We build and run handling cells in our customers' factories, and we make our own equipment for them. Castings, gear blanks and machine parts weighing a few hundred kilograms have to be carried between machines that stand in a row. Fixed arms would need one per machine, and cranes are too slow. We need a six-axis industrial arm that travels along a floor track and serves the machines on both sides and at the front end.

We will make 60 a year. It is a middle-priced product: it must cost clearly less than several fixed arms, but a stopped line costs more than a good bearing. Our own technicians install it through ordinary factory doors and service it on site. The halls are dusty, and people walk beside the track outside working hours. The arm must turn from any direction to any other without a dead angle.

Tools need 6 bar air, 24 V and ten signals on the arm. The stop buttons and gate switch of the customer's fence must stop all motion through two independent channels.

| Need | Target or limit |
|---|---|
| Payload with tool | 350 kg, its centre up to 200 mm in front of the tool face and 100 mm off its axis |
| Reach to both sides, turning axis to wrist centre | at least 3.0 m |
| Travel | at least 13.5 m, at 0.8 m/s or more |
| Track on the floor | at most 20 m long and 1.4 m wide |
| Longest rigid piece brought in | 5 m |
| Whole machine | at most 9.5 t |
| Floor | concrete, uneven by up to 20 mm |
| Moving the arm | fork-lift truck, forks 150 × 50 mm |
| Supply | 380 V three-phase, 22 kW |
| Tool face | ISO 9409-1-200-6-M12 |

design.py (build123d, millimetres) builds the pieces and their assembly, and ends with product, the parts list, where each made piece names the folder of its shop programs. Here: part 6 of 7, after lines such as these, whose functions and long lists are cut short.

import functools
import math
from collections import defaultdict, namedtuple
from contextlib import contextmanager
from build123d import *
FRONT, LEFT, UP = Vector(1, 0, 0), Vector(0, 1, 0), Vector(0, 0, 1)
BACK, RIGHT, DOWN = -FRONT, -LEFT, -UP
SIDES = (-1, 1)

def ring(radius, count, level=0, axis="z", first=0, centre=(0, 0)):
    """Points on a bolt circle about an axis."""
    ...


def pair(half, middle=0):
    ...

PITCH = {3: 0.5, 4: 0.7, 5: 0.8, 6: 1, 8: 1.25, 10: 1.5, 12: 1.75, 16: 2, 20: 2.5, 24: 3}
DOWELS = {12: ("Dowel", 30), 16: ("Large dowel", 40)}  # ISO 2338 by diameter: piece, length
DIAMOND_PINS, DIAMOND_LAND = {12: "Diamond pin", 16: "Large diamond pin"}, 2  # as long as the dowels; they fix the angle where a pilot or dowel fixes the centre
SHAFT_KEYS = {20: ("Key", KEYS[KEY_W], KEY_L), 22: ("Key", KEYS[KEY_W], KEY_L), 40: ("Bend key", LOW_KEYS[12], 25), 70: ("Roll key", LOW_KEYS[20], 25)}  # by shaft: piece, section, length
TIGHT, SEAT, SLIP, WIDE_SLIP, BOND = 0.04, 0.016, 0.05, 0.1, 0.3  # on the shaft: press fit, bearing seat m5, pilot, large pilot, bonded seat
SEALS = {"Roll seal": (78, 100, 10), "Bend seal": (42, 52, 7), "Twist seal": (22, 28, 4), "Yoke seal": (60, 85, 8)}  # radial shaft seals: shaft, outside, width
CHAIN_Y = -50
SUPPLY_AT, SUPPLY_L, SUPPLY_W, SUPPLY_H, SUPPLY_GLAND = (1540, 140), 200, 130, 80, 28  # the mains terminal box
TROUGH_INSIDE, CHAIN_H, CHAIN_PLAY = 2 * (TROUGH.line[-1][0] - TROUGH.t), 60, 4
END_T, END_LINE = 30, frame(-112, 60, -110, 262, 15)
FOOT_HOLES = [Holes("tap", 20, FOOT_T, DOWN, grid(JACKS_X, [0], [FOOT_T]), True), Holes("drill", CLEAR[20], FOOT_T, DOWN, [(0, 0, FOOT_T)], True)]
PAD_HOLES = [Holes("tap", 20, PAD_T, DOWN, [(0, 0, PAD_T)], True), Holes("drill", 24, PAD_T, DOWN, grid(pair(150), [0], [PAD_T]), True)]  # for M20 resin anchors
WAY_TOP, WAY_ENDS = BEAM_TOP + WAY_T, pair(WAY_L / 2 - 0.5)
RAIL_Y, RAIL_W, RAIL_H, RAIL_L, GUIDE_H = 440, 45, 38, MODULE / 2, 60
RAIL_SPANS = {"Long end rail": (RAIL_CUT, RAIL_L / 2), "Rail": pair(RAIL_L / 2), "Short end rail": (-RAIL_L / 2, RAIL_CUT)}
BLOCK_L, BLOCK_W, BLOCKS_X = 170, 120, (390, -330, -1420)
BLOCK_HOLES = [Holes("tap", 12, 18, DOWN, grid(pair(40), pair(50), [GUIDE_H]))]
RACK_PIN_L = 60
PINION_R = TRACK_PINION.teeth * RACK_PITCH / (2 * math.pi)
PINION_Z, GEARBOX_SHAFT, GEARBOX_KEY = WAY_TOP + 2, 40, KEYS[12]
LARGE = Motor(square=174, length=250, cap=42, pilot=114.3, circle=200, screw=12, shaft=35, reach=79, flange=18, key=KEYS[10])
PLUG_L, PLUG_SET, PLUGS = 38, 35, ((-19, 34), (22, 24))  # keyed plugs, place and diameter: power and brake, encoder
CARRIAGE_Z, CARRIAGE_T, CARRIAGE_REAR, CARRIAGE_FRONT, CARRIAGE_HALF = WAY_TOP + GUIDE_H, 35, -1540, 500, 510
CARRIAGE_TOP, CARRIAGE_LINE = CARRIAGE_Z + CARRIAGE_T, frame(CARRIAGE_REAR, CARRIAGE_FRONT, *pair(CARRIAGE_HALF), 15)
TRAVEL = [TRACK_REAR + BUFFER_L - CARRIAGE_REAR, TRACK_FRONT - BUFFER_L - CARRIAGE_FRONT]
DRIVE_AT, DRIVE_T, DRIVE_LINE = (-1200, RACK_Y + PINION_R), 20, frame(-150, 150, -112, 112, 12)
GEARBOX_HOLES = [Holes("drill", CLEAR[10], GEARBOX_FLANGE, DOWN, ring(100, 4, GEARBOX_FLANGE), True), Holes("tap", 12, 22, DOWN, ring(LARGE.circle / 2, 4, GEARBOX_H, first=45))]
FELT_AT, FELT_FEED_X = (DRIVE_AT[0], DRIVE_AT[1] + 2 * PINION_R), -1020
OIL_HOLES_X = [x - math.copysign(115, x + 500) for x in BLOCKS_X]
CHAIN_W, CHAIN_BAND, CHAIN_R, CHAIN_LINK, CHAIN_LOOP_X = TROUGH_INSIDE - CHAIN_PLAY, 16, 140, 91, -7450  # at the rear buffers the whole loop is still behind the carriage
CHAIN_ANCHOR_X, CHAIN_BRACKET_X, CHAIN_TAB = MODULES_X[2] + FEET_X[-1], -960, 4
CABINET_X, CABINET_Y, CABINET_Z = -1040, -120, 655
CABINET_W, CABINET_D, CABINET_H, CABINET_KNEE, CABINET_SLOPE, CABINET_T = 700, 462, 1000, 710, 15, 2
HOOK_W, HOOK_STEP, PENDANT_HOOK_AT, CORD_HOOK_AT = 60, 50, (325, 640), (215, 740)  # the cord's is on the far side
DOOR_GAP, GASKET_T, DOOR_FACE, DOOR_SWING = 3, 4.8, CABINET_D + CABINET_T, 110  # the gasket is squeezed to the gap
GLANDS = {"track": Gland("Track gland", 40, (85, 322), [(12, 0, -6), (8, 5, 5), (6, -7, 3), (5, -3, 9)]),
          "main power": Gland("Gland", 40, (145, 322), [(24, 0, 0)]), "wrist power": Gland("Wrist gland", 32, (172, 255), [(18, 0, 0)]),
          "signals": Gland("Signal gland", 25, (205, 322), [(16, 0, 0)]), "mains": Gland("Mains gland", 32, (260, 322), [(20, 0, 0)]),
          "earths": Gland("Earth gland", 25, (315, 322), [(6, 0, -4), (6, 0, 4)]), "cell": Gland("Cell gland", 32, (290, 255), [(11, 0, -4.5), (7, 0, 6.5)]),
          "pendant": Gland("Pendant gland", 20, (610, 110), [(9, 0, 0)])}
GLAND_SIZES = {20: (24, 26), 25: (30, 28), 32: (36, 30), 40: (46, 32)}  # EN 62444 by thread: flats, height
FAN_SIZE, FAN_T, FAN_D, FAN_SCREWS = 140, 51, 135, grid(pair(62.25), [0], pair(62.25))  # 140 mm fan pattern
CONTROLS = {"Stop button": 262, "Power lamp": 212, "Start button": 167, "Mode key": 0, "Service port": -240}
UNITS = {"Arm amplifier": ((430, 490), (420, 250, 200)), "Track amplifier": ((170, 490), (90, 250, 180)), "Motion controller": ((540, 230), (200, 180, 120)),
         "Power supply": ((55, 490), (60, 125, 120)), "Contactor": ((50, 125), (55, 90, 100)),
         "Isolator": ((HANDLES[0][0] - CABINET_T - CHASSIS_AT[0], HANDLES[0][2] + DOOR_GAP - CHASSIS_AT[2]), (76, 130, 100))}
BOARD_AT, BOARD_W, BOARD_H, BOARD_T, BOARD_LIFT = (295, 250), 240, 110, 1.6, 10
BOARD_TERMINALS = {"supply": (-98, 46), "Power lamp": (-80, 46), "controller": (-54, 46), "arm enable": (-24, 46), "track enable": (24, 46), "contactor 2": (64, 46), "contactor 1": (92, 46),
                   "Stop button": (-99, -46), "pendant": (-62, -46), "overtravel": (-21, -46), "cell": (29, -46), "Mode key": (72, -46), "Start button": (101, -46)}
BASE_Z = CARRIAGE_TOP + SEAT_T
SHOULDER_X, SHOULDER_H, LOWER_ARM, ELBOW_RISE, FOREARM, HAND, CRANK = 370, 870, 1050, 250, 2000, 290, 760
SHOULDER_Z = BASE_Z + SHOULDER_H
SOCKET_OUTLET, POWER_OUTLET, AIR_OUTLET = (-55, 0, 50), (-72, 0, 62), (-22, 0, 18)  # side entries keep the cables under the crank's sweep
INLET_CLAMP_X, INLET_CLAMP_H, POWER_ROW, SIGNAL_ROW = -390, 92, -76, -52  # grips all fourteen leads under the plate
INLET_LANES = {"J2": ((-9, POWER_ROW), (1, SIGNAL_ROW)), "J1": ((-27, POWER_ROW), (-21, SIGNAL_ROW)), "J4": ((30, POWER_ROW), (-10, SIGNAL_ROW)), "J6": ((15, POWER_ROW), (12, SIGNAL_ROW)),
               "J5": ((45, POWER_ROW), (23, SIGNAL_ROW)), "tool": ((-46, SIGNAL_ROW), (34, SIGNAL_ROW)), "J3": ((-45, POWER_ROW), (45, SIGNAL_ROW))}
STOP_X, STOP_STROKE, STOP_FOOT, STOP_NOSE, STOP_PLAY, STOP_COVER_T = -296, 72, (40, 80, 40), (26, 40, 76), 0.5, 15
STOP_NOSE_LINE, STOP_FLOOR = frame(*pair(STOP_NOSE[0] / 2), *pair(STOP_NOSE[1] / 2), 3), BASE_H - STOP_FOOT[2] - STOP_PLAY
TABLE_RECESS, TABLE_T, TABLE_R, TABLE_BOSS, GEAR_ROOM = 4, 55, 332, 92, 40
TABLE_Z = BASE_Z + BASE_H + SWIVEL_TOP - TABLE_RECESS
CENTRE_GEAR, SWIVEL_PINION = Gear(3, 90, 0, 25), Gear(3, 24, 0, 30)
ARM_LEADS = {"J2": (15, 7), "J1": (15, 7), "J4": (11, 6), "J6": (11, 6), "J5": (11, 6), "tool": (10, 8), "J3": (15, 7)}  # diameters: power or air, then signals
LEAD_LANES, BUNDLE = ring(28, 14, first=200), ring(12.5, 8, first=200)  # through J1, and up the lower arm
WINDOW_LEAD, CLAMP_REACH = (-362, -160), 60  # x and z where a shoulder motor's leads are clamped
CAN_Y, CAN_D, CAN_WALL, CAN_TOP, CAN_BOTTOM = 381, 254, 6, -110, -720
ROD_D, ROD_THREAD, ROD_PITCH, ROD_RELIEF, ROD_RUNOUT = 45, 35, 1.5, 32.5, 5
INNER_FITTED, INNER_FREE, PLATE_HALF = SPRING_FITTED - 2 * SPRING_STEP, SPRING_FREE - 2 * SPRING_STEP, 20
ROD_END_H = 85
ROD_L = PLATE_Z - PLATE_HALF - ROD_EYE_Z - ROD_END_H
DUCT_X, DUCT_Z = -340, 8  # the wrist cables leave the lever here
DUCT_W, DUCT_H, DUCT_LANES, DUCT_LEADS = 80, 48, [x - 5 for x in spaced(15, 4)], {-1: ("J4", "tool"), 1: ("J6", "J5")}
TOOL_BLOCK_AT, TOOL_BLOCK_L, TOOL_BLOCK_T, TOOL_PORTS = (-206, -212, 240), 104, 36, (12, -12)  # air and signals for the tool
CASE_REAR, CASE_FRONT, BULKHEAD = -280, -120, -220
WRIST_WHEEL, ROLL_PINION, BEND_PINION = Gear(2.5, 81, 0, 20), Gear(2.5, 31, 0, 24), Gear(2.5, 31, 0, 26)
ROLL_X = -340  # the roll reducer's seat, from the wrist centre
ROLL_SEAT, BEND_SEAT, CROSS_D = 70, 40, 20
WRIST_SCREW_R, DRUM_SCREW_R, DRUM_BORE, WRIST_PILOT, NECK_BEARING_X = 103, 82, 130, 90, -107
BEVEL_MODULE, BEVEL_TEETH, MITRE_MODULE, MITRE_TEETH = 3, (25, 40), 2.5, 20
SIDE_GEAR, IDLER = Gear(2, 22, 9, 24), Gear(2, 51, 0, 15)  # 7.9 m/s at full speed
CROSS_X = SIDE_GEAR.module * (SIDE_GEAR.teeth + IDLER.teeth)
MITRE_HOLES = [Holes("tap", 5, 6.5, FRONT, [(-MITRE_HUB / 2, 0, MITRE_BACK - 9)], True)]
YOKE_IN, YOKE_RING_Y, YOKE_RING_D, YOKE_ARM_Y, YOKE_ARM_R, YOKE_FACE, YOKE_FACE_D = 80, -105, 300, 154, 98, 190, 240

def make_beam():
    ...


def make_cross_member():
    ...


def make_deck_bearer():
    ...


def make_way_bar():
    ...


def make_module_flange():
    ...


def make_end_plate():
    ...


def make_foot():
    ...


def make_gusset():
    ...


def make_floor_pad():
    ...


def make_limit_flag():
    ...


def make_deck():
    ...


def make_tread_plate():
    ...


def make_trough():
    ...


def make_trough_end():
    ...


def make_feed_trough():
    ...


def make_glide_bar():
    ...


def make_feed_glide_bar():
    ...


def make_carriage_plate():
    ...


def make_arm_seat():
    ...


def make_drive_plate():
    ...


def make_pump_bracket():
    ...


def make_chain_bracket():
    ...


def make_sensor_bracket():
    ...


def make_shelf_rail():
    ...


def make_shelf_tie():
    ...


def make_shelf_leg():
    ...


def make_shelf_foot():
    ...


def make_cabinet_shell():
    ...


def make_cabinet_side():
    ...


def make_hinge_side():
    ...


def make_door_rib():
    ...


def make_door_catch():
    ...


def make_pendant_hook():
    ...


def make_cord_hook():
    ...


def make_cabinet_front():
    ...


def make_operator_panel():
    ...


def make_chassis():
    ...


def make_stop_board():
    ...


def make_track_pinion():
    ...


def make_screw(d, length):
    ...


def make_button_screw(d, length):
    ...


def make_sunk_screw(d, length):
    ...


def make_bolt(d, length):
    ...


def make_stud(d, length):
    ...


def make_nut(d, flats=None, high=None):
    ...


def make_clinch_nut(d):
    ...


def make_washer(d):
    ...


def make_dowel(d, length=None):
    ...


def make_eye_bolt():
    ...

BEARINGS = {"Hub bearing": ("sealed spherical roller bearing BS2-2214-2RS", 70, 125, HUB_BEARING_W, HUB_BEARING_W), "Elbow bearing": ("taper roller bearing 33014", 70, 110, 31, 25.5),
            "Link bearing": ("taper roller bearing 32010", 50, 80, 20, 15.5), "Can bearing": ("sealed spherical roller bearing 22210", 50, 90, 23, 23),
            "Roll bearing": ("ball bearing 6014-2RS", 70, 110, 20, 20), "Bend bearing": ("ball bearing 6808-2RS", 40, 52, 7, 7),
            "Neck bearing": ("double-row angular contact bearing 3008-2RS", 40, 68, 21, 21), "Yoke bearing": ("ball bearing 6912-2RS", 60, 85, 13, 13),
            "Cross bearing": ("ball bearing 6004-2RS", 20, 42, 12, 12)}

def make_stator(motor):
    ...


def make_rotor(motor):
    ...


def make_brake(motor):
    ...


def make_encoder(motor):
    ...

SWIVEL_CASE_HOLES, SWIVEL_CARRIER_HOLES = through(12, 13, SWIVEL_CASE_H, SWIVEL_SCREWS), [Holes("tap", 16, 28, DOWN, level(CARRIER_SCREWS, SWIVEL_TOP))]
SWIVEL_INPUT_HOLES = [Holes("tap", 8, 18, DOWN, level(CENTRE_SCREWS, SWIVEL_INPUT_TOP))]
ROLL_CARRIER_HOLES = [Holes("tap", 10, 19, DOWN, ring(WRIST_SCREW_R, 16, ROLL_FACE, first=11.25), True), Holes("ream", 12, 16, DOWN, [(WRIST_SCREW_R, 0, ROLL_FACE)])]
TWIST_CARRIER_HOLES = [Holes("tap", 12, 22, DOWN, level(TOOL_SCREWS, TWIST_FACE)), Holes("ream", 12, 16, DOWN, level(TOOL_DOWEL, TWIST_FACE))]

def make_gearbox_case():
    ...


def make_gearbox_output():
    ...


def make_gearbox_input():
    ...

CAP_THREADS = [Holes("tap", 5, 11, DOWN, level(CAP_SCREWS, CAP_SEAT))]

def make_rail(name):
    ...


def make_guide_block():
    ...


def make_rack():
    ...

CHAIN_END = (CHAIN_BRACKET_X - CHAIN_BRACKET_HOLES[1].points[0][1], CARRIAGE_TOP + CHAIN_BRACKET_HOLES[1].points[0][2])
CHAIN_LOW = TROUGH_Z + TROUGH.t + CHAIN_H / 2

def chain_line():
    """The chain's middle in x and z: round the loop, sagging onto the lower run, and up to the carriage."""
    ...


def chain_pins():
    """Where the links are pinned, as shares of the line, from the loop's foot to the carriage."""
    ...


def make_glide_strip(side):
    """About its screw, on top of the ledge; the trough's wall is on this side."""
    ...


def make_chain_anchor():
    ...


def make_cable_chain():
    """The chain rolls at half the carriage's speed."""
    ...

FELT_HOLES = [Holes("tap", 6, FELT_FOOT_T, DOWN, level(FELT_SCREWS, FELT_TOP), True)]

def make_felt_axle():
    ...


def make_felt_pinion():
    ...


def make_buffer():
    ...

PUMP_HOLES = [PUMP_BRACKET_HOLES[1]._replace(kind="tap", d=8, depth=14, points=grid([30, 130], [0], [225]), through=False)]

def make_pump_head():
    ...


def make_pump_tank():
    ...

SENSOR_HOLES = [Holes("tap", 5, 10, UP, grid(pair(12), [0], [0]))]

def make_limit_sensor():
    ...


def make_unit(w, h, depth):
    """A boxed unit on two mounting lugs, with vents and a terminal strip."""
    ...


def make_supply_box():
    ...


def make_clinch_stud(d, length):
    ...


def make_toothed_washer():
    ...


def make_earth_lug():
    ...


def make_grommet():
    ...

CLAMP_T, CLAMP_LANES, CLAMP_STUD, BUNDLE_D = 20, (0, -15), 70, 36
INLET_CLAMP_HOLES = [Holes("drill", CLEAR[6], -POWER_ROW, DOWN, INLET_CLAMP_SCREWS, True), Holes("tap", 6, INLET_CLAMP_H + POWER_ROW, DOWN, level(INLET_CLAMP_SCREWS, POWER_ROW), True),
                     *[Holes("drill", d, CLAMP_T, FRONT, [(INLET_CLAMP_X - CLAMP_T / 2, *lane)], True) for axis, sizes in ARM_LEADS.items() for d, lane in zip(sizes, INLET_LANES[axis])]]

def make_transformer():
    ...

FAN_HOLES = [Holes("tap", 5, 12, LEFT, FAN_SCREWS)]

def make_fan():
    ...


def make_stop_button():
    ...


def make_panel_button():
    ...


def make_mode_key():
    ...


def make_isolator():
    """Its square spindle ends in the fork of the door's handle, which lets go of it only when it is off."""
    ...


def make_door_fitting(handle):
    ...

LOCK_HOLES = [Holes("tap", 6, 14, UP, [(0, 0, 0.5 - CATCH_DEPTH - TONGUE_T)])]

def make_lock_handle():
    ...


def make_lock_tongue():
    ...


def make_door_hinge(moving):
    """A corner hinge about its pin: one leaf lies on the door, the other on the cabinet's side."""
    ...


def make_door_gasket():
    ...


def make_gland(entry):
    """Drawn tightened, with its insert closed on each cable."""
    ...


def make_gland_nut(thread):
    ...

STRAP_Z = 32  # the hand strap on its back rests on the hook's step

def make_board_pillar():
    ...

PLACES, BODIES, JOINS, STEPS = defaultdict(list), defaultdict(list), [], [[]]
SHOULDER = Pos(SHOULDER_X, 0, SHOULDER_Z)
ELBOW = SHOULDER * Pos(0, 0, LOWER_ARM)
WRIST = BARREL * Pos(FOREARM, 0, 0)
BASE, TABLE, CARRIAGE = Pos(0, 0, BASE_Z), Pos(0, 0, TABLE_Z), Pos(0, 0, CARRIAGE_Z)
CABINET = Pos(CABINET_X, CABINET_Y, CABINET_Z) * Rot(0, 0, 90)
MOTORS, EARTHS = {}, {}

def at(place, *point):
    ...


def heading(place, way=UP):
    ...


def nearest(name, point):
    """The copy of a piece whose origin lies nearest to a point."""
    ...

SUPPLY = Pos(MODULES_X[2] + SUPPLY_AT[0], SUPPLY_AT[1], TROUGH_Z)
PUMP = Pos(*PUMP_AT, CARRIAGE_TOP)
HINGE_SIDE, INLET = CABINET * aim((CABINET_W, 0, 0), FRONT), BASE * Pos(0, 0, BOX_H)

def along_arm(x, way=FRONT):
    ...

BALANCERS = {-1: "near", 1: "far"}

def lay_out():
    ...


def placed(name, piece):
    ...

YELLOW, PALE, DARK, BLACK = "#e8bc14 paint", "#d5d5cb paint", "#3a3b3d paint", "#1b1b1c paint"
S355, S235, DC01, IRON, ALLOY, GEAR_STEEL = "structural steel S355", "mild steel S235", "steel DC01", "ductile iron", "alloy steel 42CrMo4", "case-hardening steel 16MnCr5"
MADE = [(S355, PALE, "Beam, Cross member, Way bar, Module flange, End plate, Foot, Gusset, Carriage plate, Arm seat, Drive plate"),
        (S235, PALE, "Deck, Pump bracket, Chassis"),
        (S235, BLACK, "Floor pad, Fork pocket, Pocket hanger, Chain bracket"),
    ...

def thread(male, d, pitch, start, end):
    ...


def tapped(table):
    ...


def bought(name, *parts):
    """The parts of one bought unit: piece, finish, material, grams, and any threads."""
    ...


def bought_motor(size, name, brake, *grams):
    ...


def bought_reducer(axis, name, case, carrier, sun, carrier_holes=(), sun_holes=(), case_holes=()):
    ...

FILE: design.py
def pieces():
    table = {name: {"folder": name.lower().replace(" ", "_"), "material": material, "finish": finish} for material, finish, names in MADE for name in names.split(", ")}
    table["Balancer rod"]["threads"] = [thread(True, ROD_THREAD, ROD_PITCH, 0, -36), thread(True, ROD_THREAD, ROD_PITCH, ROD_L + ROD_RUNOUT, ROD_L + 40)]
    table["Spring plate"]["threads"] = [thread(False, ROD_THREAD, ROD_PITCH, *pair(PLATE_HALF))]
    table["Foot"]["threads"], table["Floor pad"]["threads"] = tapped(FOOT_HOLES), tapped(PAD_HOLES)
    # Socket screws are class 12.9, and all threads on the arm and the carriage are set in medium thread locker.
    standards = {"Screw": "ISO4762", "Button screw": "ISO7380", "Sunk screw": "ISO10642", "Bolt": "ISO4017", "Nut": "ISO4032", "Stud": "ROD", "Set screw": "ISO4026", "Clinch nut": "CLINCH", "Clinch stud": "STUD",
                 "Washer": "ISO7089", "Plug": "ISO4026"}
    table |= {name: {"bought": f"{standards[kind]} {size}", "finish": "blackened steel"} for name in PLACES for kind, _, size in [name.rpartition(" ")] if kind in standards}
    table |= {name: {"bought": name.replace("O-ring", "ORING")} for name in PLACES if name.startswith("O-ring")}
    table |= {f"Circlip {d}": {"bought": f"{standard} {d}", "material": "spring steel", "finish": "blackened steel", "grams": grams, "flexible": d > CROSS_D} for standard, d, grams in (("circlip DIN 471", 20, 1.3), ("circlip DIN 471", 40, 6), ("circlip for bores SB", 90, 18))}
    table |= {name: {"bought": f"ISO2338 {d}x{length}"} for d, (name, length) in DOWELS.items()}
    table["Rack pin"] = {"bought": f"ISO2338 12x{RACK_PIN_L}"}
    table["Button screw M5x45"] = {"bought": "ISO7380 M5x45", "finish": YELLOW}
    for name, (catalogue, d, outside, width, _) in BEARINGS.items():
        grams = math.pi / 4 * (outside ** 2 - d ** 2) * width * 0.0055
        table |= bought(catalogue, (f"{name} inner", "steel", "steel", round(0.4 * grams)), (f"{name} outer", "steel", "steel", round(0.6 * grams)))
    ring_22, ring_40 = [thread(True, 22, 1, 0, -16)], [thread(True, 40, 1.5, 0, -16)]
    for unit in (bought_motor("Track", "4.5 kW 380 V 22 N m", 50, 21000, 7500, 3500, 600), bought_motor("Main", "5.5 kW 380 V 40 N m", 100, 24000, 9000, 3500, 600),
                 bought_motor("Wrist", "2.7 kW 380 V 12 N m", 24, 8000, 3200, 1600, 400),
                 bought("planetary gearbox size 142, 10:1", ("Gearbox case", "#c9c3ad paint", "steel", 13000, tapped(GEARBOX_HOLES)), ("Gearbox output", "steel", "steel", 4500), ("Gearbox input", "steel", "steel", 1500)),
                 bought_reducer("J1", "hollow cycloidal reducer, 4900 N m, 45:1, with main bearings for 34 kN m of tilt, 78 in a stop", 55000, 90000, 8000, SWIVEL_CARRIER_HOLES, SWIVEL_INPUT_HOLES),
                 bought_reducer("Shoulder", "cycloidal reducer, 9000 N m, 248:1, with main bearings", 40000, 92000, 2500),
                 bought_reducer("J4", "hollow cycloidal reducer, 2000 N m, 81:1, with main bearings", 13000, 16000, 1300, ROLL_CARRIER_HOLES),
                 bought_reducer("J5", bend := "cycloidal reducer, 2000 N m, 51:1, with main bearings and input support bearing", 12000, 12000, 800, case_holes=CAP_THREADS), bought(bend, ("J5 support", "steel", "steel", 30)),
                 bought_reducer("J6", "cycloidal reducer, 1225 N m, 121:1, with main bearings", 9000, 11000, 350, TWIST_CARRIER_HOLES),
                 bought("ground bevel gear, module 3, 25 teeth, bore 40 P6, keyway 12", ("Bevel pinion", "steel", "steel", 550)), bought("ground bevel gear, module 3, 40 teeth, bore 30, keyway 8", ("Bevel wheel", "steel", "steel", 1350)),
                 bought("ground mitre gear, module 2.5, 20 teeth, bore 20", ("Mitre", "steel", "steel", 150, tapped(MITRE_HOLES))),
                 bought("ground mitre gear, module 2.5, 20 teeth, bore 22", ("Shaft mitre", "steel", "steel", 140, tapped(MITRE_HOLES))),
                 *[bought(f"hardened diamond locating pin {d} x {DOWELS[d][1]}, shank m6, head {d - SLIP:g}", (name, "steel", "steel", round(0.0048 * d * d * DOWELS[d][1]))) for d, name in DIAMOND_PINS.items()],
                 bought("shim washer DIN 988 20 x 28 x 0.5", ("Shim", "steel", "steel", 1)), bought("needle thrust bearing NTA-1423 between two TRA washers", ("Thrust bearing", "steel", "steel", 14)),
                 bought("sealed needle bearing HK2216-2RS", ("Needle bearing", "steel", "steel", 24)), bought("sealed needle bearing RNA4907-2RS", ("Large needle bearing", "steel", "steel", 110)),
                 *[bought(f"parallel key DIN 6885 {size.w}x{size.h}x{length}", (name, "steel", "steel", round(size.w * size.h * length * 0.0075))) for name, size, length in SHAFT_KEYS.values()],
                 bought("sheet-metal sealing ring 33014 AV", ("Elbow sealing ring", "zinc steel", "steel", 14)), bought("sheet-metal sealing ring 32010 AV", ("Link sealing ring", "zinc steel", "steel", 8)),
                 *[bought(f"shaft seal {d} x {outside} x {width}", (name, "black rubber", "rubber NBR", round((outside ** 2 - d ** 2) * width / 870))) for name, (d, outside, width) in SEALS.items()],
                 bought("rod wiper 45 x 55 x 7", ("Rod wiper", "black rubber", "rubber NBR", 12)),
                 bought("PTFE-lined wrapped bush 45 x 50 x 40", ("Rod bush", "bronze", "bronze", 110)), bought("push-in dust cap for a 90 mm bore", ("Pivot cap", "black rubber", "rubber NBR", 30)),
                 bought("rod end, bore 40, M35x1.5", ("Rod end", YELLOW, "steel", 1500, [thread(False, ROD_THREAD, ROD_PITCH, ROD_END_H, ROD_END_H - 36)]), ("Rod end ring", "steel", "steel", 200)),
                 *[bought(f"linear guide rail size 45, {end - start:g} long", (name, "steel", "steel", round(10.4 * (end - start)))) for name, (start, end) in RAIL_SPANS.items()],
                 bought("felt lubricating pinion, module 4, 20 teeth, on a hollow axle", ("Felt axle", "zinc steel", "steel", 480, tapped(FELT_HOLES)), ("Felt pinion", "#d9d2bd plastic", "felt", 90)),
                 bought("linear guide block size 45, flanged, long", ("Guide block", "steel", "steel", 3700, tapped(BLOCK_HOLES))),
                 bought("hardened helical rack, module 4, 1480 long", ("Rack", "blackened steel", "steel", 15600)), bought("gliding energy chain 60 x 192, 160 inside, bend radius 140", ("Cable chain", "black plastic", "PA6", 34000), ("Chain anchor", "black plastic", "PA6", 70)),
                 *[bought("clip-on PE-UHMW wear strip 25 x 5 for a 2 mm edge, cut from the roll", (name, "black plastic", "HDPE", 900)) for name in ("Near glide strip", "Far glide strip")],
                 bought("cellular polyurethane block buffer 140 x 64 x 120 with base and striker plates, 1930 J at 56 kN, M12 stud", ("Buffer", "black rubber", "TPU", 1100, [thread(True, 12, PITCH[12], 0, -END_T - 15)])),
                 bought("rubber buffer 50 x 48, M10 stud", ("Arm bumper", "black rubber", "rubber NR", 130, [thread(True, 10, PITCH[10], 0, -16)])),
                 bought("weld-on hinge 12 x 62", ("Cover hinge", YELLOW, S235, 60)),
                 bought("central lubrication pump 24 V 30 W, 2 litres, with seven-way distributor", ("Pump head", "#8d8f91 paint", "aluminium", 2600, tapped(PUMP_HOLES)), ("Pump tank", "#2e2b22 plastic", "PA6", 2000)),
                 bought("inductive safety limit switch 24 V, two volt-free contacts", ("Limit sensor", "black plastic", "PA6", 150, tapped(SENSOR_HOLES))),
                 bought("terminal box 400 V with 50 A fuses, ten stop and gate terminals, network and air couplers and two glands, IP65", ("Supply box", "#b9bcbe paint", "steel", 1800)),
                 bought("toothed lock washer DIN 6798 A 6.4", ("Toothed washer", "zinc steel", "steel", 0.35)), bought("large washer 5.3 x 25 x 1.25", ("Idler washer", "zinc steel", "steel", 4.6)),
                 bought("angled ring lug M6, 10 mm2", ("Earth lug", "zinc steel", "copper", 6)), bought("grommet for a 32 mm hole in 4 mm", ("Grommet", "black rubber", "rubber EPDM", 6)),
                 bought("cable protection bush for an 84 mm tube", ("Cable insert", "black rubber", "rubber NBR", 35)),
                 bought("split cable clamp for 15 and 7 mm", ("Lead clamp", "black plastic", "PA6", 55)),
                 bought("stacked cable clamp with rubber inserts for fourteen leads", ("Inlet clamp", "black plastic", "PA6", 300, tapped(INLET_CLAMP_HOLES))),
                 bought("split grommet 80 x 48 for 11 + 6 + 10 + 8 mm", ("Near duct grommet", "black rubber", "rubber NBR", 85)),
                 bought("split grommet 80 x 48 for 11 + 6 + 11 + 6 mm", ("Far duct grommet", "black rubber", "rubber NBR", 85)),
                 bought("cushioned cable clamp 36 mm on an M10 stud", ("Harness clamp", "zinc steel", "steel", 85, [thread(True, 10, PITCH[10], -25, -CLAMP_STUD)])),
                 bought("keyed connector size 16B, 9 x 40 A 690 V, 6 x 10 A and earth: bulkhead socket and side-entry plug, locked by levers",
                        ("Power socket", "aluminium", "aluminium", 280), ("Power plug", "aluminium", "aluminium", 380)),
                 bought("bulkhead push-in elbow M22x1 for 10 mm hose", ("Air inlet", "brass", "brass", 70, ring_22)),
                 bought("tool service block with a 12-pole 24 V socket and a self-closing air coupling", ("Tool block", "#55575a paint", "aluminium", 620)),
                 bought("grease nipple DIN 3405 A M6", ("Grease nipple", "zinc steel", "steel", 2, [thread(True, 6, PITCH[6], 0, -6)])),
                 bought("eye bolt DIN 580 M12", ("Eye bolt", "zinc steel", "steel", 180, [thread(True, 12, PITCH[12], 0, -20.5)])),
                 bought("six-axis servo amplifier 380 V 20 kVA, 3 x 80 A and 3 x 20 A peak, with braking resistor", ("Arm amplifier", "aluminium", "aluminium", 22000)),
                 bought("servo amplifier 380 V 5 kW", ("Track amplifier", "#dcc21a plastic", "PC-ABS V0", 4500)), bought("seven-axis motion controller 24 V 60 W", ("Motion controller", "#dcc21a plastic", "PC-ABS V0", 3500)),
                 bought("power supply 380 V to 24 V 20 A, fused", ("Power supply", "aluminium", "aluminium", 1300)), bought("safety contactor 400 V 50 A, 24 V coil, with mirror contact", ("Contactor", "grey plastic", "PA6 V0", 900)),
                 bought("three-phase autotransformer 380 V 25 kVA, taps to 10% either way, loss 150 W", ("Transformer", "#6b4a2c paint", "steel", 45000)), bought("filter fan 140 mm 24 V 28 W, 130 m3/h through its filter", ("Fan", "black plastic", "PBT-GF30", 800, tapped(FAN_HOLES))),
                 bought("emergency stop button 22 mm, two channels", ("Stop button", "red plastic", "PA6", 60, ring_22)), bought("push button 22 mm", ("Start button", "green plastic", "PA6", 35, ring_22)),
                 bought("pilot lamp 22 mm 24 V", ("Power lamp", "white plastic", "PC", 25, ring_22)), bought("isolator and circuit breaker 400 V 50 A, with spindle and terminal shrouds", ("Isolator", "black plastic", "PA6 V0", 1500)),
                 bought("door-interlocking rotary handle, lockable", ("Isolator handle", "black plastic", "PA6 V0", 220, ring_40)),
                 bought("key switch 22 mm, AUTO and TEACH, three poles", ("Mode key", "black plastic", "PA6", 70, ring_22)),
                 bought("quarter-turn lock with detent", ("Door lock", "black plastic", "PA6", 180, ring_40), ("Lock handle", "black plastic", "PA6", 70, tapped(LOCK_HOLES))),
                 bought("lock tongue 75 mm, square 8", ("Lock tongue", "zinc steel", "steel", 60)), bought("self-adhesive EPDM foam strip 12 x 4.8", ("Door gasket", "black rubber", "foam", 30)),
                 bought("cabinet corner hinge 50 mm, with a stop at 110 degrees", ("Hinge leaf", "#47484a paint", "zinc", 80), ("Door leaf", "#cdc4a0 paint", "zinc", 65)),
                 bought("panel service port 22 mm, USB", ("Service port", "black plastic", "PA6", 40, ring_22)),
                 *[bought(f"strain-relief cable gland M{d}x1.5, IP68, with an insert for {' + '.join(str(cable[0]) for cable in cables)} mm", (name, "black plastic", "PA6", round(d * d / 32), [thread(True, d, 1.5, 0, -16)]))
                   for name, d, _, cables in GLANDS.values()],
                 bought("keyed circular signal connector M40, 60 poles, socket and angled plug", ("Harness socket", "aluminium", "aluminium", 350, ring_40)),
                 bought("ring nut M22x1", ("Ring nut M22", "black plastic", "PA6", 3, [thread(False, 22, 1, 0, 6)])),
                 *[bought(f"ring nut M{d}x1.5", (f"Ring nut M{d}", "black plastic", "PA6", round(0.15 * d), [thread(False, d, 1.5, 0, 7)])) for d in GLAND_SIZES],
                 bought("encoder battery box 6 V", ("Battery box", "black plastic", "ABS", 420)),
                 bought("teach pendant 24 V, with two-channel stop button and three-position enabling switch, 10 m cord", ("Pendant", "#2c2d2f plastic", "PC-ABS", 1200), ("Pendant keys", "#b4bcc4 plastic", "PC", 40),
                        ("Pendant stop", "red plastic", "PA6", 6)),
                 bought("hexagon pillar M3 x 10, male and female", ("Board pillar", "brass", "brass", 2, [thread(True, 3, PITCH[3], 0, -6), thread(False, 3, PITCH[3], BOARD_LIFT, 3)]))):
        table |= unit
    return table


# ---- Motion

def hinge(name, on, moves, place, axis, span=None, **more):
    return {"name": name, "type": "hinge", "on": on, "moves": moves, "at": list(at(place)), "axis": list(axis), **({"range": span} if span else {}), **more}


def joints():
    tree = [{"name": "travel", "type": "slide", "on": "track", "moves": "carriage", "at": [0, 0, CARRIAGE_Z], "axis": list(FRONT), "range": TRAVEL},
            hinge("J1", "carriage", "turret", TABLE, UP, [-185, 185]),
            {"name": "trailing stop", "type": "slide", "on": "carriage", "moves": "trailing stop", "at": list(at(BASE, STOP_X, 0, STOP_FLOOR + STOP_FOOT[2] / 2)), "axis": list(LEFT), "range": pair(STOP_STROKE)},
            hinge("J2", "turret", "lower arm", SHOULDER, LEFT, [-64, 90]),  # the controller keeps J3 within 65 of J2, and the arm off the cabinet and the track
            hinge("J3", "turret", "crank", SHOULDER, LEFT, [-30, 140]),  # the counterweight ends the forearm's lift at 30
            hinge("elbow", "lower arm", "forearm", ELBOW, LEFT),
            hinge("link pivot", "crank", "link", SHOULDER * Pos(-CRANK, 0, 0), LEFT),
            hinge("J4", "forearm", "wrist", along_arm(FOREARM + ROLL_X), FRONT, [-360, 360]),
            hinge("J5", "wrist", "hand", WRIST, LEFT, [-125, 125]),
            hinge("J6", "hand", "flange", along_arm(FOREARM + YOKE_FACE), FRONT, [-360, 360]),
            hinge("track pinion", "carriage", "track pinion", Pos(*DRIVE_AT, CARRIAGE_TOP), UP),
            hinge("felt pinion", "carriage", "felt pinion", Pos(*FELT_AT, PINION_Z), UP),
            hinge("J1 gear", "turret", "J1 gear", TABLE, UP),
            hinge("J4 shaft", "forearm", "J4 shaft", along_arm(BULKHEAD), FRONT),
            hinge("J5 shaft", "wrist", "J5 shaft", along_arm(FOREARM + NECK_BEARING_X), FRONT),
            hinge("J5 input", "wrist", "J5 input", WRIST, LEFT),
            hinge("J6 first cross", "hand", "J6 first cross", WRIST, LEFT),
            hinge("J6 idler", "hand", "J6 idler", along_arm(FOREARM + CROSS_X / 2), LEFT),
            hinge("J6 second cross", "hand", "J6 second cross", along_arm(FOREARM + CROSS_X), LEFT),
            hinge("J6 input", "hand", "J6 input", along_arm(FOREARM + YOKE_FACE), FRONT)]
    tree += [hinge("door", "carriage", "door", PLACES["Door leaf"][0], DOWN, [0, DOOR_SWING], after={"door latch": 90}, holds_by=["Lock tongue-1", "Door catch-1"]),
             hinge("door latch", "door", "door latch", PLACES["Door lock"][0], FRONT, [0, 90], holds_by=["Door lock-1", "Lock handle-1"]),
             {"name": "pendant", "type": "slide", "on": "door", "moves": "pendant", "at": list(at(PLACES["Pendant"][0], 0, 0, STRAP_Z)), "axis": list(UP), "range": [0, 70], "loose": True}]
    tree += [hinge(f"{axis} rotor", body, f"{axis} rotor", place, heading(place)) for axis, (place, _, body, _) in MOTORS.items()]
    for s, side in BALANCERS.items():
        top = ELBOW * Pos(0, s * CAN_Y, 0)
        tree += [hinge(f"{side} can", "lower arm", f"{side} can", top, LEFT),
                 {"name": f"{side} rod", "type": "slide", "on": f"{side} can", "moves": f"{side} rod", "at": list(at(top, 0, 0, CAN_BOTTOM)), "axis": list(DOWN), "range": [0, 260]}]
    return tree


def couples():
    """The J5 motor also turns with J4, and the J6 motor with J4 and J5; the track pinion runs on all eleven racks."""
    spur = WRIST_WHEEL.teeth / ROLL_PINION.teeth
    geared = [("track pinion", "travel", -math.degrees(1 / PINION_R), "Track pinion-1", nearest("Rack", DRIVE_AT)),
              ("felt pinion", "track pinion", -1, "Felt pinion-1", "Track pinion-1"),
              ("J1 rotor", "J1 gear", -CENTRE_GEAR.teeth / SWIVEL_PINION.teeth, "Swivel pinion-1", "Centre gear-1"),
              ("J4 rotor", "J4 shaft", spur, "Roll pinion-1", "Roll wheel-1"),
              ("J5 shaft", "J5 input", -BEVEL_TEETH[1] / BEVEL_TEETH[0], "Bevel pinion-1", "Bevel wheel-1"),
              ("J5 rotor", "J5 shaft", spur, "Bend pinion-1", "Bend wheel-1"),
              ("J6 second cross", "J6 input", -1, "Mitre-2", "Mitre-3"),
              ("J6 idler", "J6 second cross", -SIDE_GEAR.teeth / IDLER.teeth, "Idler-1", "Side gear-2"),
              ("J6 first cross", "J6 idler", -IDLER.teeth / SIDE_GEAR.teeth, "Side gear-1", "Idler-1"),
              ("J6 rotor", "J6 first cross", -1, "Shaft mitre-1", "Mitre-1")]
    units = [("track rotor", "track pinion", 10, "Gearbox input-1", "Gearbox output-1"), ("J1 gear", "J1", 45, "J1 input-1", "J1 carrier-1"),
             ("J2 rotor", "J2", -248, "Shoulder input-1", "Shoulder carrier-1"), ("J3 rotor", "J3", 248, "Shoulder input-2", "Shoulder carrier-2"),
             ("J4 shaft", "J4", 81, "J4 input-1", "J4 carrier-1"), ("J5 input", "J5", -51, "J5 input-1", "J5 support-1"), ("J6 input", "J6", 121, "J6 input-1", "J6 carrier-1")]
    return [{"follows": a, "drive": b, "ratio": ratio, "between": between, **more} for rows, more in ((units, {"unit": True}), (geared, {})) for a, b, ratio, *between in rows]


def drives():
    """Motor torque times ratio times 0.8 to 0.85, and no more than the reducer bears."""
    # Rated torque is the motor's at standstill; full speed with full load lasts under a second, and draws on its peak.
    ratings = {"track": (4400, 12000, 1000), "J1": (4900, 12200, 100), "J2": (8400, 22500, 95), "J3": (8400, 22500, 95), "J4": (2000, 5000, 105), "J5": (2000, 5000, 105), "J6": (1200, 3000, 170)}
    coupled = {"J5": {"with": "J4"}, "J6": {"with": "J5"}}  # their shafts run through the axes before them; J6 goes with J4 as well
    return [{"joint": "travel" if axis == "track" else axis, "by": MOTORS[axis][3][:2], "rated": rated, "peak": peak, "speed": speed, "brake": True, **coupled.get(axis, {})}
            for axis, (rated, peak, speed) in ratings.items()]



BEND, FLEX = 3.3, 90  # bend radius in diameters; free length to each side of a joint


def lead(d, body, *stops, finish="black rubber"):
    """A cable through its corners. A name after a corner is the body that it bends over to there; a name in a corner, the body that it is paid out from."""
    corners = []
    for stop in stops:
        if isinstance(stop, str):
            body = corners[-1][2] = stop
        else:
            *_, body, x, y, z = body, *stop
            corners.append([Vector(x, y, z), body, body])
    ways = [(b[0] - a[0]).normalized() for a, b in zip(corners, corners[1:])]
    through = [(corners[0][1], corners[0][0], ways[0])]
    for (p, before, after), into, out in zip(corners[1:], ways, ways[1:]):
        back = max(BEND * d * math.tan(math.radians(into.get_angle(out)) / 2), d if before == after else FLEX)
        through += [(before, p - into * back, into), (after, p + out * back, out)]
    through.append((body, corners[-1][0], ways[-1]))
    return {"d": d, "finish": finish, "through": [[carrier, list(p), list(way)] for carrier, p, way in through]}


def terminal(name, along, copy=0):
    _, (_, h, depth) = UNITS[name]
    return at(PLACES[name][copy], along, 11 - h / 2, depth + 12)


def on_board(name):
    return at(PLACES["Stop board"][0], *BOARD_TERMINALS[name], BOARD_T)


def in_front(p, depth):
    """The point before or behind p at a depth from the cabinet's back."""
    return Vector(CABINET_X - depth, p.Y, p.Z)


def plug(axis, k, off=0):
    """A motor's power (0) or encoder (1) plug, or a point off its end."""
    place, motor, _, _ = MOTORS[axis]
    return at(place, PLUGS[k][0], -motor.square / 2 - PLUG_L - off, motor.length - PLUG_SET)


def in_gland(entry, hole):
    return at(PLACES[GLANDS[entry].piece][0], *GLANDS[entry].cables[hole][1:], 0)


def out_of_cabinet(start, gland, drop, hole=0):
    """From a terminal, down through a gland, to a height under the shelf."""
    x, y, _ = in_gland(gland, hole)
    return [start, (x, start.Y, start.Z), (x, y, CABINET_Z + 250), (x, y, drop)]


def over_hinge(k):
    """A slack loop from the door to the cabinet, beside the hinges."""
    x, back = 650 + 7 * k, 250 + 8 * k
    return [at(CABINET, x, 425, 660 + 8 * k), at(CABINET, x, 425, 270), "carriage", at(CABINET, x, back, 270), at(CABINET, x, back, 520 + 4 * k)]


def cabinet_wiring():
    jumpers = [(14, terminal("Isolator", 22), terminal("Contactor", -12), 230), (14, terminal("Contactor", 12), terminal("Contactor", -12, 1), 270),
               (7, terminal("Isolator", 9), terminal("Power supply", 18), 200), (12, terminal("Arm amplifier", 195), terminal("Track amplifier", 30), 285),
               (6, terminal("Power supply", 10), terminal("Motion controller", 20), 228), (6, terminal("Power supply", 3), on_board("supply"), 255),
               (8, terminal("Power supply", -5), terminal("Arm amplifier", 100), 350), (6, terminal("Power supply", -12), terminal("Track amplifier", 19), 250),
               (5, terminal("Motion controller", 0), terminal("Arm amplifier", -60), 270), (5, terminal("Motion controller", 40), terminal("Track amplifier", -32), 245),
               (5, terminal("Motion controller", 60), on_board("controller"), 190), (4, at(PLACES["Battery box"][0], 0, 30, 42), terminal("Track amplifier", -18), 236),
               (5, on_board("contactor 1"), terminal("Contactor", 0), 170), (5, on_board("contactor 2"), terminal("Contactor", 0, 1), 160),
               (5, on_board("arm enable"), terminal("Arm amplifier", 80), 260), (5, on_board("track enable"), terminal("Track amplifier", -25), 240)]
    wires = [lead(d, "carriage", a, in_front(a, depth), in_front(b, depth), b) for d, a, b, depth in jumpers]
    for k, fan in enumerate(PLACES["Fan"]):
        a, b, depth = at(fan, -55, FAN_T, 55 - 110 * (k % 2)), terminal("Power supply", -19), 150 + 5 * k
        wall = at(CABINET, 12, depth, 0)
        wires.append(lead(4, "carriage", a, in_front(a, depth), (wall.X, wall.Y, a.Z), in_front(Vector(0, wall.Y, b.Z + 14), 185), in_front(b, 185), b))
    for k, name in enumerate(CONTROLS):
        end, loop = terminal("Motion controller", -20) if name == "Service port" else on_board(name), over_hinge(k)
        behind = at(PLACES[name][0], 0, 0, -80)
        wires.append(lead(6, "door", at(PLACES[name][0], 0, 0, -45), behind, (loop[0].X, behind.Y, loop[0].Z), *loop, (loop[-1].X, end.Y, loop[-1].Z), (loop[-1].X, end.Y, end.Z), end))
    primary, secondary, feed = at(PLACES["Transformer"][0], -80, 25, 230), at(PLACES["Transformer"][0], 80, 25, 230), terminal("Contactor", 12, 1)
    inlet = terminal("Arm amplifier", -130)
    return wires + [lead(14, "carriage", feed, in_front(feed, 200), primary + UP * 90, primary), lead(14, "carriage", secondary, (secondary.X, inlet.Y, inlet.Z), inlet)]


def pendant_wiring():
    """The cord goes round the hinges to its hook, where 8 m of it hang in a coil; inside, its data pairs branch off to the controller."""
    (y, z), (u, v), plug_end, data = CORD_HOOK_AT, GLANDS["pendant"].at, on_board("pendant"), terminal("Motion controller", -80)
    top, start = z + HOOK_STEP + 5, at(PLACES["Pendant"][0], 0, 26, -75)
    coil = [at(CABINET, CABINET_W + 66 - 2.4 * k, *corner) for k, corner in enumerate([(y + 90, top), (y - 90, top), (y - 90, top - 540), (y + 90, top - 540)] * 6)][:-2]
    way_in = [at(CABINET, *p) for p in [(CABINET_W + 10, v, -90), (u, v, -90), (u, v, 230)]]
    return [lead(9, "pendant", start, at(CABINET, 350, 515, 330), "carriage", at(CABINET, 560, 520, 150), at(CABINET, CABINET_W + 70, 520, 110), at(CABINET, CABINET_W + 70, y + 90, 110),
                 *coil, *way_in, (way_in[-1].X, plug_end.Y, way_in[-1].Z), in_front(plug_end, v), plug_end),
            lead(6, "carriage", at(CABINET, u, v, 120), at(CABINET, u, v, 170), at(CABINET, u + 30, 190, 260), in_front(data, 190), data)]


def chain_run(y):
    """From the carriage through the chain to its anchor."""
    line = chain_line()
    spots = [line.position_at(s / line.length) for s in [*range(round(line.length), 1200, -400), *range(914, 250, -110)]]
    return [*[(p.X, y, p.Y) for p in spots], ("track", CHAIN_ANCHOR_X - 200, y, CHAIN_LOW)]

def track_wiring():
    wires, chain_z, low = [], CHAIN_END[1] + CHAIN_H / 2, at(PLACES["Grommet"][0]).Z
    box = at(SUPPLY, SUPPLY_L / 2 + SUPPLY_GLAND, 0, SUPPLY_H / 2)
    air, mains = at(PLACES["Air inlet"][0], *AIR_OUTLET), out_of_cabinet(terminal("Isolator", -18), "mains", chain_z)
    feeds = [(20, [*mains, (-1200, 100, chain_z), (-900, 100, chain_z)], -900, 8, (1, 0), (3, -8), "black rubber"),
             (11, [*out_of_cabinet(on_board("cell"), "cell", chain_z - 24), (-1200, 72, chain_z - 24), (-1020, 72, chain_z), (-940, 72, chain_z)], -940, -14, (0, 4), (-8, 6), "black rubber"),
             (7, [*out_of_cabinet(terminal("Motion controller", -40), "cell", chain_z - 40, 1), (-1200, 54, chain_z - 40), (-1020, 54, chain_z), (-970, 54, chain_z)], -970, -30, (0, -6), (-15, -4), "black rubber"),
             (10, [air, air + RIGHT * 70, (-770, air.Y - 70, chain_z), (-860, CHAIN_Y - 32, chain_z)], None, 32, (2, 0), (10, 9), "blue plastic")]
    for d, run, turn_x, lane, (hole, shift), (u, v), finish in feeds:  # mains, stop and gate lines, network, air; they leave the trough under the glide bar
        turning, x = [(turn_x, CHAIN_Y - lane, chain_z)] if turn_x else [], at(PLACES["Grommet"][hole]).X + shift
        wires.append(lead(d, "carriage", *run, *turning, *chain_run(CHAIN_Y - lane), (x, CHAIN_Y - lane, low), (x, box.Y + u, low), box + (0, u, v), finish=finish))
    foot = [(chain_line().position_at(share), chain_line().tangent_at(share)) for share in (4 * CHAIN_LINK / chain_line().length, chain_pins()[0])]
    wires += [{"d": CHAIN_H - 6, "finish": "black plastic", "through": [["track", [CHAIN_ANCHOR_X - 40, y, CHAIN_LOW], list(BACK)], *[["carriage", [p.X, y, p.Y], [way.X, 0, way.Y]] for p, way in foot]]}
              for y in pair((CHAIN_W - CHAIN_H) / 2, CHAIN_Y)]  # the side bands of the chain's lower run
    for k, (d, _, _) in enumerate(GLANDS["track"].cables[:2]):
        p, drop = plug("track", k, 60), 550 + 14 * k
        run = out_of_cabinet(terminal("Track amplifier", 6 - 14 * k), "track", drop, k)
        wires.append(lead(d, "carriage", *run, (p.X, run[-1][1], drop), (p.X, p.Y, drop), p, plug("track", k)))
    pump, sensor, top = at(PUMP, -5, -30, 225), at(PLACES["Limit sensor"][0], 28, 0, 20), CARRIAGE_TOP + 4
    run = out_of_cabinet(terminal("Motion controller", 80), "track", 578, 2)
    wires.append(lead(6, "carriage", *run, (pump.X - 45, run[-1][1], 578), pump + BACK * 45, pump))
    run = out_of_cabinet(on_board("overtravel"), "track", 590, 3)
    wires.append(lead(5, "carriage", *run, (-860, run[-1][1], 590), (-820, 60, top), (CARRIAGE_FRONT + 20, 60, top), (CARRIAGE_FRONT + 20, 190, CARRIAGE_Z - 25),
                      (sensor.X, 219, CARRIAGE_Z - 50), (sensor.X, 219, sensor.Z), sensor))
    for k, (s, block, hole) in enumerate((s, *xs) for s in SIDES for xs in zip(BLOCKS_X, OIL_HOLES_X)):  # oil lines
        outlet, x, y, z = at(PUMP, 165, -16, 212 + 5 * k), -822 + 6 * k, s * RAIL_Y, WAY_TOP + RAIL_H + 3
        wires.append(lead(4, "carriage", outlet, (x, outlet.Y, outlet.Z), (x, outlet.Y, top), (x, y, top), (hole, y, top + 10), (hole, y, z), (block + math.copysign(BLOCK_L / 2, hole - block), y, z), finish="white plastic"))
    outlet, inlet = at(PUMP, 165, -30, 225), Vector(FELT_AT[0] + 7, FELT_AT[1], PINION_Z - 11)
    return wires + [lead(4, "carriage", outlet, (-780, outlet.Y, outlet.Z), (-780, outlet.Y, top + 12), (-780, inlet.Y, top + 12), (FELT_FEED_X, inlet.Y, top + 12), (FELT_FEED_X, inlet.Y, inlet.Z), inlet, finish="white plastic")]


def earth_wiring():
    lug, mains = {name: at(place) for name, place in EARTHS.items()}, terminal("Isolator", -4)
    loop = over_hinge(len(CONTROLS))
    runs = [["carriage", mains, in_front(mains, 180), in_front(lug["to mains"], 180), lug["to mains"]],
            ["door", lug["front"], in_front(lug["front"], 425), (loop[0].X, lug["front"].Y, loop[0].Z), *loop, in_front(loop[-1], 178), in_front(lug["to front"] + UP * 110, 178), in_front(lug["to front"], 178), lug["to front"]]]
    for hole, (name, low, over) in enumerate((("carriage", 520, 40), ("arm", 530, 110))):
        start, (x, y, _) = lug[f"to {name}"], in_gland("earths", hole)
        runs.append(["carriage", start, (x, start.Y, start.Z), (x, y, start.Z - 80), (x, y, low), *[(-700, y, low), lug[name] + (-120, 220, over)] * (name == "arm"), lug[name] + UP * over, lug[name]])
    box = (lug["bed"].X, at(SUPPLY).Y + SUPPLY_W / 2, lug["bed"].Z)
    return [lead(6, *run, finish="green plastic") for run in runs + [["track", box, lug["bed"]]]]


def through_clamp(clamp, lane, layer):
    """A lead's straight run through a harness clamp, at its place in the bundle."""
    way = heading(clamp, FRONT)
    return [at(clamp) + LEFT * lane + LEFT.cross(way) * layer + way * s for s in pair(45)]


def arm_wiring():
    (main_power, wrist_power), signals, table = PLACES["Power socket"], PLACES["Harness socket"][0], TABLE_Z + TABLE_T + 75
    wires, lanes, bundle = [], iter(LEAD_LANES), iter(BUNDLE)
    for start, gland, socket, outlet in ((terminal("Arm amplifier", 170), "main power", main_power, POWER_OUTLET), (terminal("Arm amplifier", 135), "wrist power", wrist_power, POWER_OUTLET),
                                         (terminal("Motion controller", -60), "signals", signals, SOCKET_OUTLET)):
        run, before = out_of_cabinet(start, gland, 544), at(socket, *(Vector(outlet) + BACK * 80))
        run[1] = in_front(start, GLANDS["mains"].at[1])
        wires.append(lead(GLANDS[gland].cables[0][0], "carriage", *run, (-960, run[-1][1], 544), *[before + BACK * 250] * (gland == "signals"), before, at(socket, *outlet)))
    battery = at(PLACES["Battery box"][1])
    wires.append(lead(4, "carriage", battery, battery + DOWN * 36, at(signals, 0, 0, -36), at(signals, 0, 0, -20)))
    for n, (axis, sizes) in enumerate(ARM_LEADS.items()):
        power = at(PLACES["Air inlet"][0], 0, 0, -20) if axis == "tool" else at(main_power if axis < "J4" else wrist_power, *(Vector(24, 9) * (int(axis[1]) % 3 - 1) + DOWN * 20))
        for k, pin in enumerate((power, at(signals, *ring(12, len(ARM_LEADS), -20, first=200)[n]))):
            (x, y, _), low, held = next(lanes), BASE_Z - 20 + 15 * n, at(INLET, INLET_CLAMP_X, *INLET_LANES[axis][k])
            run = [pin, (pin.X, pin.Y, held.Z), held + BACK * 35, held + FRONT * 45, (x, y, low), (x, y, TABLE_Z - 60), "turret"]
            if axis == "J1":
                end, held = plug(axis, k, 60 + 15 * k), at(PLACES["Lead clamp"][0], CLAMP_LANES[k], 0, CLAMP_T)
                run += [(x, y, held.Z), held + LEFT * (70 + 15 * k), (held.X, end.Y, held.Z), end]
            elif axis in ("J2", "J3"):  # up beside the crank's sweep, and out through the clamps at the turret's windows
                s, end, (u, _, z) = (1 if axis == "J3" else -1), plug(axis, k, 110 + 15 * k), at(SHOULDER, WINDOW_LEAD[0] + CLAMP_LANES[k], 0, WINDOW_LEAD[1])
                run += [(x, y, table), (u, 205, table), (u, 205, z)] if axis == "J3" else [(x, y, table - 30), (u, -68, table + 40), (u, -68, z)]
                run += [(u, s * 390, z), (end.X - 130, end.Y - s * 40, end.Z), end]
            else:  # clamped before and after the shoulder axis and the elbow axis, then out through the lever's duct
                (lane, layer, _), s = next(bundle), -1 if axis in DUCT_LEADS[-1] else 1
                post, lower, upper = (through_clamp(clamp, lane, layer) for clamp in PLACES["Harness clamp"][:3])
                side = at(ELBOW, DUCT_X + DUCT_LANES[2 * DUCT_LEADS[s].index(axis) + k], s * 110, DUCT_Z)
                run += [(x, y, table + 40), *post, (SHOULDER_X + layer, lower[0].Y, SHOULDER_Z), "lower arm", *lower, *upper, at(ELBOW, 55 + layer, lane, DUCT_Z + layer), "forearm", (side.X, lane, side.Z)]
                if axis == "tool":
                    port = at(PLACES["Tool block"][0], TOOL_PORTS[k], -TOOL_BLOCK_L / 2, TOOL_BLOCK_T / 2)
                    run += [(side.X, -170, side.Z), port + DOWN * 90, port]
                else:
                    end = plug(axis, k, 45 + 12 * k)
                    run += [side, (end.X + 70, s * 125, end.Z), end]
            wires.append(lead(sizes[k], "carriage", *run, *([] if axis == "tool" else [plug(axis, k)]), finish="blue plastic" if (axis, k) == ("tool", 0) else "black rubber"))
    return wires


if __name__ == "__main__":
    lay_out()
    assembly = Compound(children=[
        *placed("Floor pad", make_floor_pad()),  # Floor pad
        *placed("Beam", make_beam()),  # Beam
        *placed("Cross member", make_cross_member()),  # Cross member
        *placed("Deck bearer", make_deck_bearer()),  # Deck bearer
        *placed("Large dowel", make_dowel(16)),  # Large dowel
        *placed("Module flange", make_module_flange()),  # Module flange
        *placed("Way bar", make_way_bar()),  # Way bar
        *placed("Foot", make_foot()),  # Foot
        *placed("Gusset", make_gusset()),  # Gusset
        *placed("Nut M20", make_nut(20)),  # Nut M20
        *placed("Bolt M20x120", make_bolt(20, 120)),  # Bolt M20x120
        *placed("Stud M20x140", make_stud(20, 140)),  # Stud M20x140
        *placed("Bolt M16x60", make_bolt(16, 60)),  # Bolt M16x60
        *placed("Nut M16", make_nut(16)),  # Nut M16
        *placed("Rail", make_rail("Rail")),  # Rail
        *placed("Long end rail", make_rail("Long end rail")),  # Long end rail
        *placed("Short end rail", make_rail("Short end rail")),  # Short end rail
        *placed("Screw M12x35", make_screw(12, 35)),  # Screw M12x35
        *placed("Rack", make_rack()),  # Rack
        *placed("Rack pin", make_dowel(12, RACK_PIN_L)),  # Rack pin
        *placed("Screw M8x40", make_screw(8, 40)),  # Screw M8x40
        *placed("Deck", make_deck()),  # Deck
        *placed("Clinch nut M5", make_clinch_nut(5)),  # Clinch nut M5
        *placed("Tread plate", make_tread_plate()),  # Tread plate
        *placed("Button screw M6x16", make_button_screw(6, 16)),  # Button screw M6x16
        *placed("Button screw M6x12", make_button_screw(6, 12)),  # Button screw M6x12
        *placed("Trough", make_trough()),  # Trough
        *placed("Trough end", make_trough_end()),  # Trough end
        *placed("Feed trough", make_feed_trough()),  # Feed trough
        *placed("Glide bar", make_glide_bar()),  # Glide bar
        *placed("Feed glide bar", make_feed_glide_bar()),  # Feed glide bar
        *placed("Near glide strip", make_glide_strip(-1)),  # Near glide strip
        *placed("Far glide strip", make_glide_strip(1)),  # Far glide strip
        *placed("Sunk screw M4x10", make_sunk_screw(4, 10)),  # Sunk screw M4x10
        *placed("Limit flag", make_limit_flag()),  # Limit flag
        *placed("Supply box", make_supply_box()),  # Supply box
        *placed("Button screw M5x10", make_button_screw(5, 10)),  # Button screw M5x10
        *placed("Grommet", make_grommet()),  # Grommet
        *placed("Earth lug", make_earth_lug()),  # Earth lug
        *placed("Toothed washer", make_toothed_washer()),  # Toothed washer
        *placed("Guide block", make_guide_block()),  # Guide block
        *placed("Carriage plate", make_carriage_plate()),  # Carriage plate
        *placed("Arm seat", make_arm_seat()),  # Arm seat
        *placed("Screw M12x50", make_screw(12, 50)),  # Screw M12x50
        *placed("Drive plate", make_drive_plate()),  # Drive plate
        *placed("Gearbox case", make_gearbox_case()),  # Gearbox case
        *placed("Gearbox output", make_gearbox_output()),  # Gearbox output
        *placed("Gearbox input", make_gearbox_input()),  # Gearbox input
        *placed("Screw M10x30", make_screw(10, 30)),  # Screw M10x30
        *placed("Track pinion", make_track_pinion()),  # Track pinion
        *placed("Felt axle", make_felt_axle()),  # Felt axle
        *placed("Felt pinion", make_felt_pinion()),  # Felt pinion
        *placed("Screw M6x45", make_screw(6, 45)),  # Screw M6x45
        *placed("Screw M6x50", make_screw(6, 50)),  # Screw M6x50
        *placed("Washer M12", make_washer(12)),  # Washer M12
        *placed("Screw M12x40", make_screw(12, 40)),  # Screw M12x40
        *placed("Track stator", make_stator(LARGE)),  # Track stator
        *placed("Track rotor", make_rotor(LARGE)),  # Track rotor
        *placed("Track brake", make_brake(LARGE)),  # Track brake
        *placed("Track encoder", make_encoder(LARGE)),  # Track encoder
        *placed("Pump bracket", make_pump_bracket()),  # Pump bracket
        *placed("Screw M8x20", make_screw(8, 20)),  # Screw M8x20
        *placed("Pump head", make_pump_head()),  # Pump head
        *placed("Pump tank", make_pump_tank()),  # Pump tank
        *placed("Screw M8x16", make_screw(8, 16)),  # Screw M8x16
        *placed("Sensor bracket", make_sensor_bracket()),  # Sensor bracket
        *placed("Limit sensor", make_limit_sensor()),  # Limit sensor
        *placed("Button screw M5x12", make_button_screw(5, 12)),  # Button screw M5x12
        *placed("Chain bracket", make_chain_bracket()),  # Chain bracket
        *placed("Clinch nut M6", make_clinch_nut(6)),  # Clinch nut M6
        *placed("Chain anchor", make_chain_anchor()),  # Chain anchor
        *placed("Cable chain", make_cable_chain()),  # Cable chain
        *placed("End plate", make_end_plate()),  # End plate
        *placed("Buffer", make_buffer()),  # Buffer
        *placed("Nut M12", make_nut(12)),  # Nut M12
        *placed("Screw M16x40", make_screw(16, 40)),  # Screw M16x40
        *placed("Screw M16x50", make_screw(16, 50)),  # Screw M16x50
        *placed("Shelf rail", make_shelf_rail()),  # Shelf rail
        *placed("Shelf tie", make_shelf_tie()),  # Shelf tie
        *placed("Shelf leg", make_shelf_leg()),  # Shelf leg
        *placed("Shelf foot", make_shelf_foot()),  # Shelf foot
        *placed("Screw M12x30", make_screw(12, 30)),  # Screw M12x30
        *placed("Cabinet shell", make_cabinet_shell()),  # Cabinet shell
        *placed("Chassis", make_chassis()),  # Chassis
        *placed("Clinch stud M6x12", make_clinch_stud(6, 12)),  # Clinch stud M6x12
        *placed("Nut M6", make_nut(6)),  # Nut M6
        *placed("Cabinet side", make_cabinet_side()),  # Cabinet side
        *placed("Gland", make_gland("main power")),  # Gland
        *placed("Track gland", make_gland("track")),  # Track gland
        *placed("Wrist gland", make_gland("wrist power")),  # Wrist gland
        *placed("Signal gland", make_gland("signals")),  # Signal gland
        *placed("Mains gland", make_gland("mains")),  # Mains gland
        *placed("Earth gland", make_gland("earths")),  # Earth gland
        *placed("Cell gland", make_gland("cell")),  # Cell gland
        *placed("Pendant gland", make_gland("pendant")),  # Pendant gland
        *placed("Ring nut M20", make_gland_nut(20)),  # Ring nut M20
        *placed("Ring nut M25", make_gland_nut(25)),  # Ring nut M25
        *placed("Ring nut M32", make_gland_nut(32)),  # Ring nut M32
        *placed("Ring nut M40", make_gland_nut(40)),  # Ring nut M40
        *placed("Fan", make_fan()),  # Fan
        *placed("Arm amplifier", make_unit(*UNITS["Arm amplifier"][1])),  # Arm amplifier
        *placed("Track amplifier", make_unit(*UNITS["Track amplifier"][1])),  # Track amplifier
        *placed("Motion controller", make_unit(*UNITS["Motion controller"][1])),  # Motion controller
        *placed("Power supply", make_unit(*UNITS["Power supply"][1])),  # Power supply
        *placed("Contactor", make_unit(*UNITS["Contactor"][1])),  # Contactor
        *placed("Board pillar", make_board_pillar()),  # Board pillar
        *placed("Stop board", make_stop_board()),  # Stop board
        *placed("Screw M3x6", make_screw(3, 6)),  # Screw M3x6
        *placed("Transformer", make_transformer()),  # Transformer
        *placed("Nut M8", make_nut(8)),  # Nut M8
        *placed("Cabinet front", make_cabinet_front()),  # Cabinet front
        *placed("Operator panel", make_operator_panel()),  # Operator panel
        *placed("Button screw M5x8", make_button_screw(5, 8)),  # Button screw M5x8
        *placed("Stop button", make_stop_button()),  # Stop button
        *placed("Ring nut M22", make_nut(22, 27, 6)),  # Ring nut M22
        *placed("Power lamp", make_panel_button()),  # Power lamp
        *placed("Start button", make_panel_button()),  # Start button
        *placed("Isolator", make_isolator()),  # Isolator
        *placed("Service port", make_panel_button()),  # Service port
        *placed("Mode key", make_mode_key()),  # Mode key
        *placed("Isolator handle", make_door_fitting(handle=True)),  # Isolator handle
        *placed("Door lock", make_door_fitting(handle=False)),  # Door lock
        *placed("Lock handle", make_lock_handle()),  # Lock handle
        *placed("Lock tongue", make_lock_tongue()),  # Lock tongue
        *placed("Door catch", make_door_catch()),  # Door catch
        *placed("Door rib", make_door_rib()),  # Door rib
        *placed("Door gasket", make_door_gasket()),  # Door gasket
        *placed("Hinge side", make_hinge_side()),  # Hinge side
        *placed("Hinge leaf", make_door_hinge(moving=False)),  # Hinge leaf
        *placed("Door leaf", make_door_hinge(moving=True)),  # Door leaf
        *placed("Eye bolt", make_eye_bolt()),  # Eye bolt
        *placed("Pendant hook", make_pendant_hook()),  # Pendant hook
        *placed("Cord hook", make_cord_hook()),  # Cord hook
